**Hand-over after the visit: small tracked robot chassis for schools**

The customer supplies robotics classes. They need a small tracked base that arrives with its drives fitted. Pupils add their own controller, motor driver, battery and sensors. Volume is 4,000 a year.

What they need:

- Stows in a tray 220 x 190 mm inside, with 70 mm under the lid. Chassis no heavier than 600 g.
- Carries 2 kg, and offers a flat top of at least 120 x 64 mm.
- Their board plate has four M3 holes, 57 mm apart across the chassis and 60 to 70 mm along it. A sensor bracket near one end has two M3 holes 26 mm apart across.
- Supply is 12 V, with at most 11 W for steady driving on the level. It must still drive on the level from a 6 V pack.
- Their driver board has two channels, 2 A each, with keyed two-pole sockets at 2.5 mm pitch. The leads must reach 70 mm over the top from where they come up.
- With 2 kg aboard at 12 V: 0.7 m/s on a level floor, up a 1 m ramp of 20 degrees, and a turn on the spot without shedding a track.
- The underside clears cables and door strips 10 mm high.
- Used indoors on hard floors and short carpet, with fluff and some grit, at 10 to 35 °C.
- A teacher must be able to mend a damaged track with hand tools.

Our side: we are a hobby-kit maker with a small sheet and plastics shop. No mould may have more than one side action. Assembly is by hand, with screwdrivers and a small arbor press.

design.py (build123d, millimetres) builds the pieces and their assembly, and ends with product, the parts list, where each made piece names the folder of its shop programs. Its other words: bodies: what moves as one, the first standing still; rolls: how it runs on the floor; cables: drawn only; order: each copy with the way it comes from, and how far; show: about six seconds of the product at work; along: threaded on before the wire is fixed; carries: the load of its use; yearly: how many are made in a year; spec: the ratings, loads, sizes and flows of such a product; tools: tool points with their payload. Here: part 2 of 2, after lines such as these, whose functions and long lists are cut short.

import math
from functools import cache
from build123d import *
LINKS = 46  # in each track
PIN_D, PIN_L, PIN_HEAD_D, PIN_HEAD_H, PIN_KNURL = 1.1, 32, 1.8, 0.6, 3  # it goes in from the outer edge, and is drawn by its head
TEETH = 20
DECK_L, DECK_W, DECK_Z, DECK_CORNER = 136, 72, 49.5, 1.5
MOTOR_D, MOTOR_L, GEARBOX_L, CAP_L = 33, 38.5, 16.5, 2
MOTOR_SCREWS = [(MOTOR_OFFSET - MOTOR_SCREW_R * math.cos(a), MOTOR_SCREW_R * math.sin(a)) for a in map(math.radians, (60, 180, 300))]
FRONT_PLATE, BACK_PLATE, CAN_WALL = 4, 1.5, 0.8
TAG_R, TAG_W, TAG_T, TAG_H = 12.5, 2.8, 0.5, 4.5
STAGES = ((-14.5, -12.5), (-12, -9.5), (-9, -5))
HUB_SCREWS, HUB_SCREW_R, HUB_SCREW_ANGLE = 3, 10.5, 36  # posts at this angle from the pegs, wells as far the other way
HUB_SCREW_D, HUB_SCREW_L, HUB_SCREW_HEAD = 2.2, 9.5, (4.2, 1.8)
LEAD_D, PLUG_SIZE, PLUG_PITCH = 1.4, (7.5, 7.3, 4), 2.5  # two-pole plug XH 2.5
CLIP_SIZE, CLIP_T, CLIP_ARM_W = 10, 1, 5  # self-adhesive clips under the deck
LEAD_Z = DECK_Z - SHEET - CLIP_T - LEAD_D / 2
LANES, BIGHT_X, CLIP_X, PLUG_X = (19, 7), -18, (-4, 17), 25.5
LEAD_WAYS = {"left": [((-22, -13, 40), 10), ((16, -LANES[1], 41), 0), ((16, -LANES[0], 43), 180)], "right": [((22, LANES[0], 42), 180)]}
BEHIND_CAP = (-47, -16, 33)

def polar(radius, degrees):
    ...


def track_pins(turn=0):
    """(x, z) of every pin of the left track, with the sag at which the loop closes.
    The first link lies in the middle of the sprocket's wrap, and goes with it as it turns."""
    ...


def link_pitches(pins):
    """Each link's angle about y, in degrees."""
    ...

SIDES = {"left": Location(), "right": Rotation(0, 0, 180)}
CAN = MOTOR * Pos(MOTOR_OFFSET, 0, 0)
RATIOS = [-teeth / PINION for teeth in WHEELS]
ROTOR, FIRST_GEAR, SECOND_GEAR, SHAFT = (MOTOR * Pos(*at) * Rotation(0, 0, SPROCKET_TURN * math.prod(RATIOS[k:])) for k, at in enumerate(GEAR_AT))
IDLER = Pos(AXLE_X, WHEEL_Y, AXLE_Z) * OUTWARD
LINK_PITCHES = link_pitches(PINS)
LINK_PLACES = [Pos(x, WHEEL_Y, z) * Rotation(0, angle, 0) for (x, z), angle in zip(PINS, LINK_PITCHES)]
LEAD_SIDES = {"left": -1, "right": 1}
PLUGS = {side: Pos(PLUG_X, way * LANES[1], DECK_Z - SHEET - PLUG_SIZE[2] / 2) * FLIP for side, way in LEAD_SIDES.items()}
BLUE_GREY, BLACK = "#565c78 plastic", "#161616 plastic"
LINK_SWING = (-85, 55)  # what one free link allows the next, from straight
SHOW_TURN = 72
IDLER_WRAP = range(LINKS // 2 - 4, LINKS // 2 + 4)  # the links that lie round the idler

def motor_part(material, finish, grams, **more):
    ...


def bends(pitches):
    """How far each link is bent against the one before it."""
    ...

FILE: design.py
def side_of_robot(side):
    """What one side adds to the product."""
    k, sign = (0, 1) if side == "left" else (1, -1)
    one = lambda *pieces: [f"{piece}-{k + 1}" for piece in pieces]
    many = lambda piece, count: [f"{piece}-{k * count + n + 1}" for n in range(count)]
    turn = lambda v: [sign * v[0], sign * v[1], v[2]]
    spot = lambda place: turn([round(v, 4) for v in place.position])
    hinge = lambda name, on, place, **more: {"name": name, "type": "hinge", "on": on, "moves": name, "at": spot(place), "axis": [0, 1, 0], **more}
    put = lambda names, way, travel: {"put": names, "from": turn(way), "travel": travel}
    out, inward, up, down = (0, 1, 0), (0, -1, 0), (0, 0, 1), (0, 0, -1)
    sprocket, idler = f"{side} sprocket", f"{side} idler"
    halves, outer_rings, inner_rings = many("Idler half", 2), many("Bearing outer ring", 2), many("Bearing inner ring", 2)
    links, pins = many("Track link", LINKS), many("Track pin", LINKS)

    chain = [f"{side} link {n + 1}" for n in range(LINKS)]
    train = [f"{side} rotor", f"{side} first gear", f"{side} second gear", sprocket]
    gears = one("Rotor", "First gear", "Second gear", "Output shaft")
    bodies = {name: [link, pin] for name, link, pin in zip(chain, links, pins)}
    bodies[sprocket] = one("Output shaft", "Coupling", "Set screw", "Sprocket inner half", "Sprocket outer half", "Sprocket washer", "Spring washer", "Sprocket screw")
    bodies[idler] = halves + outer_rings + many("Idler screw", HUB_SCREWS) + one("Idler face", "Idler back")
    bodies.update({name: [gear] for name, gear in zip(train[:3], gears)})

    joints = [hinge(sprocket, "frame", SHAFT), hinge(idler, "frame", IDLER)]
    joints += [hinge(train[n], "frame", place * Pos(0, 0, sum(STAGES[n]) / 2)) for n, place in enumerate((ROTOR, FIRST_GEAR, SECOND_GEAR))]
    joints.append(hinge(chain[0], sprocket, LINK_PLACES[0], range=sorted((sign * LINK_SWING[0], 0)), limp=True))
    for n, bent in list(enumerate(bends(LINK_PITCHES)))[1:]:
        joints.append(hinge(chain[n], chain[n - 1], LINK_PLACES[n], range=sorted(round(sign * (end - bent)) for end in LINK_SWING), limp=True))

    def lay(n):
        return put([links[n]], (math.sin(math.radians(LINK_PITCHES[n])), 0, math.cos(math.radians(LINK_PITCHES[n]))), 12)

    def pin(n):
        return put([pins[n % LINKS]], out, PIN_L + 1)

    order = [
        put(gears + one("Gearbox", "Output bush", "Motor can", "End cap") + many("Magnet", 2) + many("Brush", 2), inward, 20),
        put(many("Lead clip", 2), down, 20),
        put(one("Motor plug"), down, 10),
        put(many("Motor screw", 3), out, 10),
        put(one("Coupling"), out, 15),
        put(one("Set screw"), up, 8),
        put(one("Sprocket inner half"), out, 12),
        put(one("Sprocket outer half"), out, 10),
        {"group": f"{side} sprocket screw", "steps": [
            {"put": one("Sprocket screw")},
            put(one("Spring washer"), inward, 12),
            put(one("Sprocket washer"), inward, 12)]},
        put([f"@{side} sprocket screw"], out, 30),
        # The inboard bearing is pressed to its shoulder. The outboard one follows once the halves are screwed together:
        # a flat punch and anvil bear on both rings of each bearing, and press until the inner rings meet the spacer.
        {"group": idler, "steps": [
            {"put": halves[1:]},
            put([outer_rings[1], inner_rings[1]], inward, 18),
            put(one("Bearing spacer"), out, 8),
            put(halves[:1], out, 8),
            put(many("Idler screw", HUB_SCREWS), out, 24),
            put([outer_rings[0], inner_rings[0]], out, 18),
            put(one("Idler back"), inward, 12),
            put(one("Idler face"), out, 12),
            put(one("Axle screw"), out, 65),
            put(one("Axle standoff"), inward, 40)]},
        put([f"@{idler}"], out, 20),
        put(one("Axle washer"), inward, 12),
        put(one("Lock nut"), inward, 12),
        lay(0), *(step for n in range(1, IDLER_WRAP.start) for step in (lay(n), pin(n))),
        {"group": f"{side} track end", "steps": [{"put": [links[IDLER_WRAP.start]]}, *(step for n in IDLER_WRAP[1:] for step in (lay(n), pin(n)))]},
        put([f"@{side} track end"], (1, 0, 0), 30), pin(IDLER_WRAP.start),
        *(step for n in range(IDLER_WRAP.stop, LINKS) for step in (lay(n), pin(n))), pin(LINKS)]

    lane = [LEAD_SIDES[side] * y for y in LANES]
    through_clip = lambda n, heading: [((CLIP_X[n] + end * math.cos(math.radians(heading)) * CLIP_ARM_W / 2, lane[n], LEAD_Z), heading) for end in (-1, 1)]
    route = [*LEAD_WAYS[side], *through_clip(0, 180), ((BIGHT_X, lane[0], LEAD_Z), 180), ((BIGHT_X, lane[1], LEAD_Z), 0), *through_clip(1, 0), (tuple(PLUGS[side].position), 0)]
    cables = []
    for finish, way in (("red PVC", 1), ("black PVC", -1)):
        through = [["frame", spot(CAN * Pos(way * TAG_R, 0, -MOTOR_L - TAG_H)), turn(inward)]]
        if way < 0:
            through.append(["frame", turn(BEHIND_CAP), turn((1, 0, 0.3))])
        for (x, y, z), heading in route:
            dx, dy = polar(way * PLUG_PITCH / 2, heading + 90)
            through.append(["frame", [round(v, 3) for v in (x + dx, y + dy, z)], [round(v, 3) for v in (*polar(1, heading), 0)]])
        cables.append({"d": LEAD_D, "finish": finish, "through": through})

    return {
        "bodies": bodies, "joints": joints, "order": order, "cables": cables,
        "loops": [{"between": [chain[-1], chain[0]], "at": spot(LINK_PLACES[0]), "axis": [0, 1, 0]}],
        "joins": [*([a, b, "press"] for a, b in (*zip(outer_rings, halves), *zip(one("Idler face", "Idler back"), halves), *zip(pins, links))),
                  *([clip, "Deck-1", "glue"] for clip in many("Lead clip", 2))],
        "couples": [{"follows": train[n], "drive": train[n + 1], "ratio": RATIOS[n], "between": gears[n:n + 2], "unit": True} for n in (2, 1, 0)],
        # At 12 V. Stalled, the track pulls 12 N. With 2 kg aboard, level running asks about 0.04 N m; a slope of 20 degrees or a turn
        # on the spot asks 0.11 to 0.16, over the continuous rating but half of the stall: these are for short spells, at 9 to 12 V.
        "drives": [{"joint": sprocket, "by": one("Motor can", "Rotor"), "rated": 0.1, "peak": 0.3, "speed": 2100}]}


@cache
def track_bends(turn):
    """How far each hinge of a track has moved once its sprocket has turned so far."""
    return [now - drawn for now, drawn in zip(bends(link_pitches(track_pins(turn))), bends(LINK_PITCHES))]


def drive(start, end, seconds):
    steps = round(abs(end - start) * 4 * TEETH / 360)
    for step in range(1, steps + 1):
        turn, move = start + (end - start) * step / steps, {}
        for side, sign in zip(SIDES, (1, -1)):
            move[f"{side} sprocket"] = move[f"{side} idler"] = turn
            move.update({f"{side} link {n + 1}": round(sign * bent, 3) if n else 0 for n, bent in enumerate(track_bends(sign * turn))})
        yield {"move": move, "seconds": round(seconds / steps, 3), "steady": True}


LEFT, RIGHT = map(side_of_robot, SIDES)
product = {
    "name": "Tracked robot chassis",
    "yearly": 4000,
    "pieces": {
        "Deck": {"folder": "deck", "material": "aluminium 5052-H32", "finish": "aluminium"},
        "Track link": {"folder": "track_link", "material": "PA6", "finish": BLACK},
        "Track pin": {"folder": "track_pin", "material": "stainless steel 304", "finish": "blackened steel"},
        "Sprocket outer half": {"folder": "sprocket_outer_half", "material": "ABS", "finish": BLUE_GREY},
        "Sprocket inner half": {"folder": "sprocket_inner_half", "material": "ABS", "finish": BLUE_GREY},
        "Idler half": {"folder": "idler_half", "material": "ABS", "finish": BLACK},
        "Idler face": {"folder": "idler_face", "material": "ABS", "finish": BLUE_GREY},
        "Idler back": {"folder": "idler_face", "material": "ABS", "finish": BLACK},
        "Coupling": {"folder": "coupling", "material": "aluminium 6061-T6", "finish": "aluminium"},
        "Axle standoff": {"folder": "axle_standoff", "material": "aluminium 6061-T6", "finish": "black anodised aluminium"},
        "Gearbox": motor_part("steel", "zinc steel", 30, threads=[{"male": False, "d": 3, "pitch": 0.5, "from": [x, y, 0], "to": [x, y, -FRONT_PLATE]} for x, y in MOTOR_SCREWS]),
        "Output bush": motor_part("bronze", "bronze", 2),
        "Output shaft": motor_part("steel", "steel", 5),
        "First gear": motor_part("steel", "grey steel", 2),
        "Second gear": motor_part("steel", "grey steel", 2.5),
        "Motor can": motor_part("steel", "zinc steel", 17),
        "Magnet": motor_part("ferrite", "dark grey paint", 6.5),
        "Rotor": motor_part("steel", "copper", 22),
        "End cap": motor_part("PA6", BLACK, 2.5),
        "Brush": motor_part("brass", "brass", 0.3),
        "Motor screw": {"bought": "ISO7045 M3x6"},  # set with threadlocker, which isn't drawn
        "Set screw": {"bought": "ISO4026 M3x4"},  # set with threadlocker, which isn't drawn
        "Sprocket washer": {"bought": "ISO7089 M4"},
        "Spring washer": {"bought": "spring lock washer M4, DIN 127 B, 4.1 x 7.6 x 0.9", "material": "spring steel", "finish": "blackened steel", "grams": 0.2},
        "Sprocket screw": {"bought": "ISO4762 M4x10", "finish": "blackened steel"},  # tightened to 1.5 N m on the coupling's nose
        "Idler screw": {"bought": f"TAPPING {HUB_SCREW_D}x{HUB_SCREW_L}"},
        "Bearing outer ring": {"bought": "BEARING 624"},
        "Bearing inner ring": {"bought": "BEARING 624"},
        "Bearing spacer": {"bought": "aluminium round spacer M4 x 5, plain, outside 8", "material": "aluminium", "finish": "aluminium", "grams": 0.5},
        "Axle screw": {"bought": "ISO4762 M4x50", "finish": "blackened steel"},
        "Axle washer": {"bought": "large or penny washer ISO7093 M4, 12 x 1, zinc steel", "material": "steel", "finish": "zinc steel", "grams": 0.8},
        "Lock nut": {"bought": "ISO10511 M4"},
        "Motor plug": {"bought": "two-pole keyed crimp plug XH 2.5 mm, 3 A", "material": "PA6", "finish": "white plastic", "grams": 0.3},
        "Lead clip": {"bought": "self-adhesive nylon wire clip 10 x 10", "material": "PA6", "finish": "white plastic", "grams": 0.2},
    },
    "bodies": {"frame": ["Deck-1"], **LEFT["bodies"], **RIGHT["bodies"]},
    **{key: LEFT[key] + RIGHT[key] for key in ("joints", "loops", "joins", "couples", "drives")},
    # Supply: one rail of 6 to 12 V, 2.4 A at most, from the buyer's battery, fuse, main switch and dual H-bridge; the kit has none of these.
    # Left and right motor: 0.1 A unloaded, 1.2 A stalled; each takes one bridge through its own plug (3 A) and a red and a black lead of 0.25 mm2.
    # There is no brake, encoder, sensor, fan, guard or stop button: the buyer's main switch cuts both drives.
    # The left leads are about 190 long and the right ones 120 and 150. Taken from their clips, they pass up through the cable hole, plug
    # first, and reach 80 or more over the deck to the sockets on the buyer's bridge; until then they lie stowed under it
    "cables": LEFT["cables"] + RIGHT["cables"],
    "order": [{"put": ["Deck-1"]}, *LEFT["order"], *RIGHT["order"]],
    "tools": [{"on": "Deck-1", "at": [0, 0, DECK_Z], "payload_kg": 2}],
    "carries": [{"on": ["Deck-1"], "newtons": 20}],
    "rolls": {"along": [1, 0, 0], "wheels": [["left sprocket", "Sprocket outer half-1"], ["right sprocket", "Sprocket outer half-2"]], "driven_by": "left sprocket"},
    "show": [*drive(0, -SHOW_TURN, 1), *drive(-SHOW_TURN, SHOW_TURN, 2), *drive(SHOW_TURN, -SHOW_TURN, 2), *drive(-SHOW_TURN, 0, 1)],
    "spec": {"size": [163, 193, 60], "grams": 470, "volts": 12, "watts": 11,
             "loads": [{"joint": f"{side} sprocket", "newton_metres": 0.3} for side in SIDES]},
}
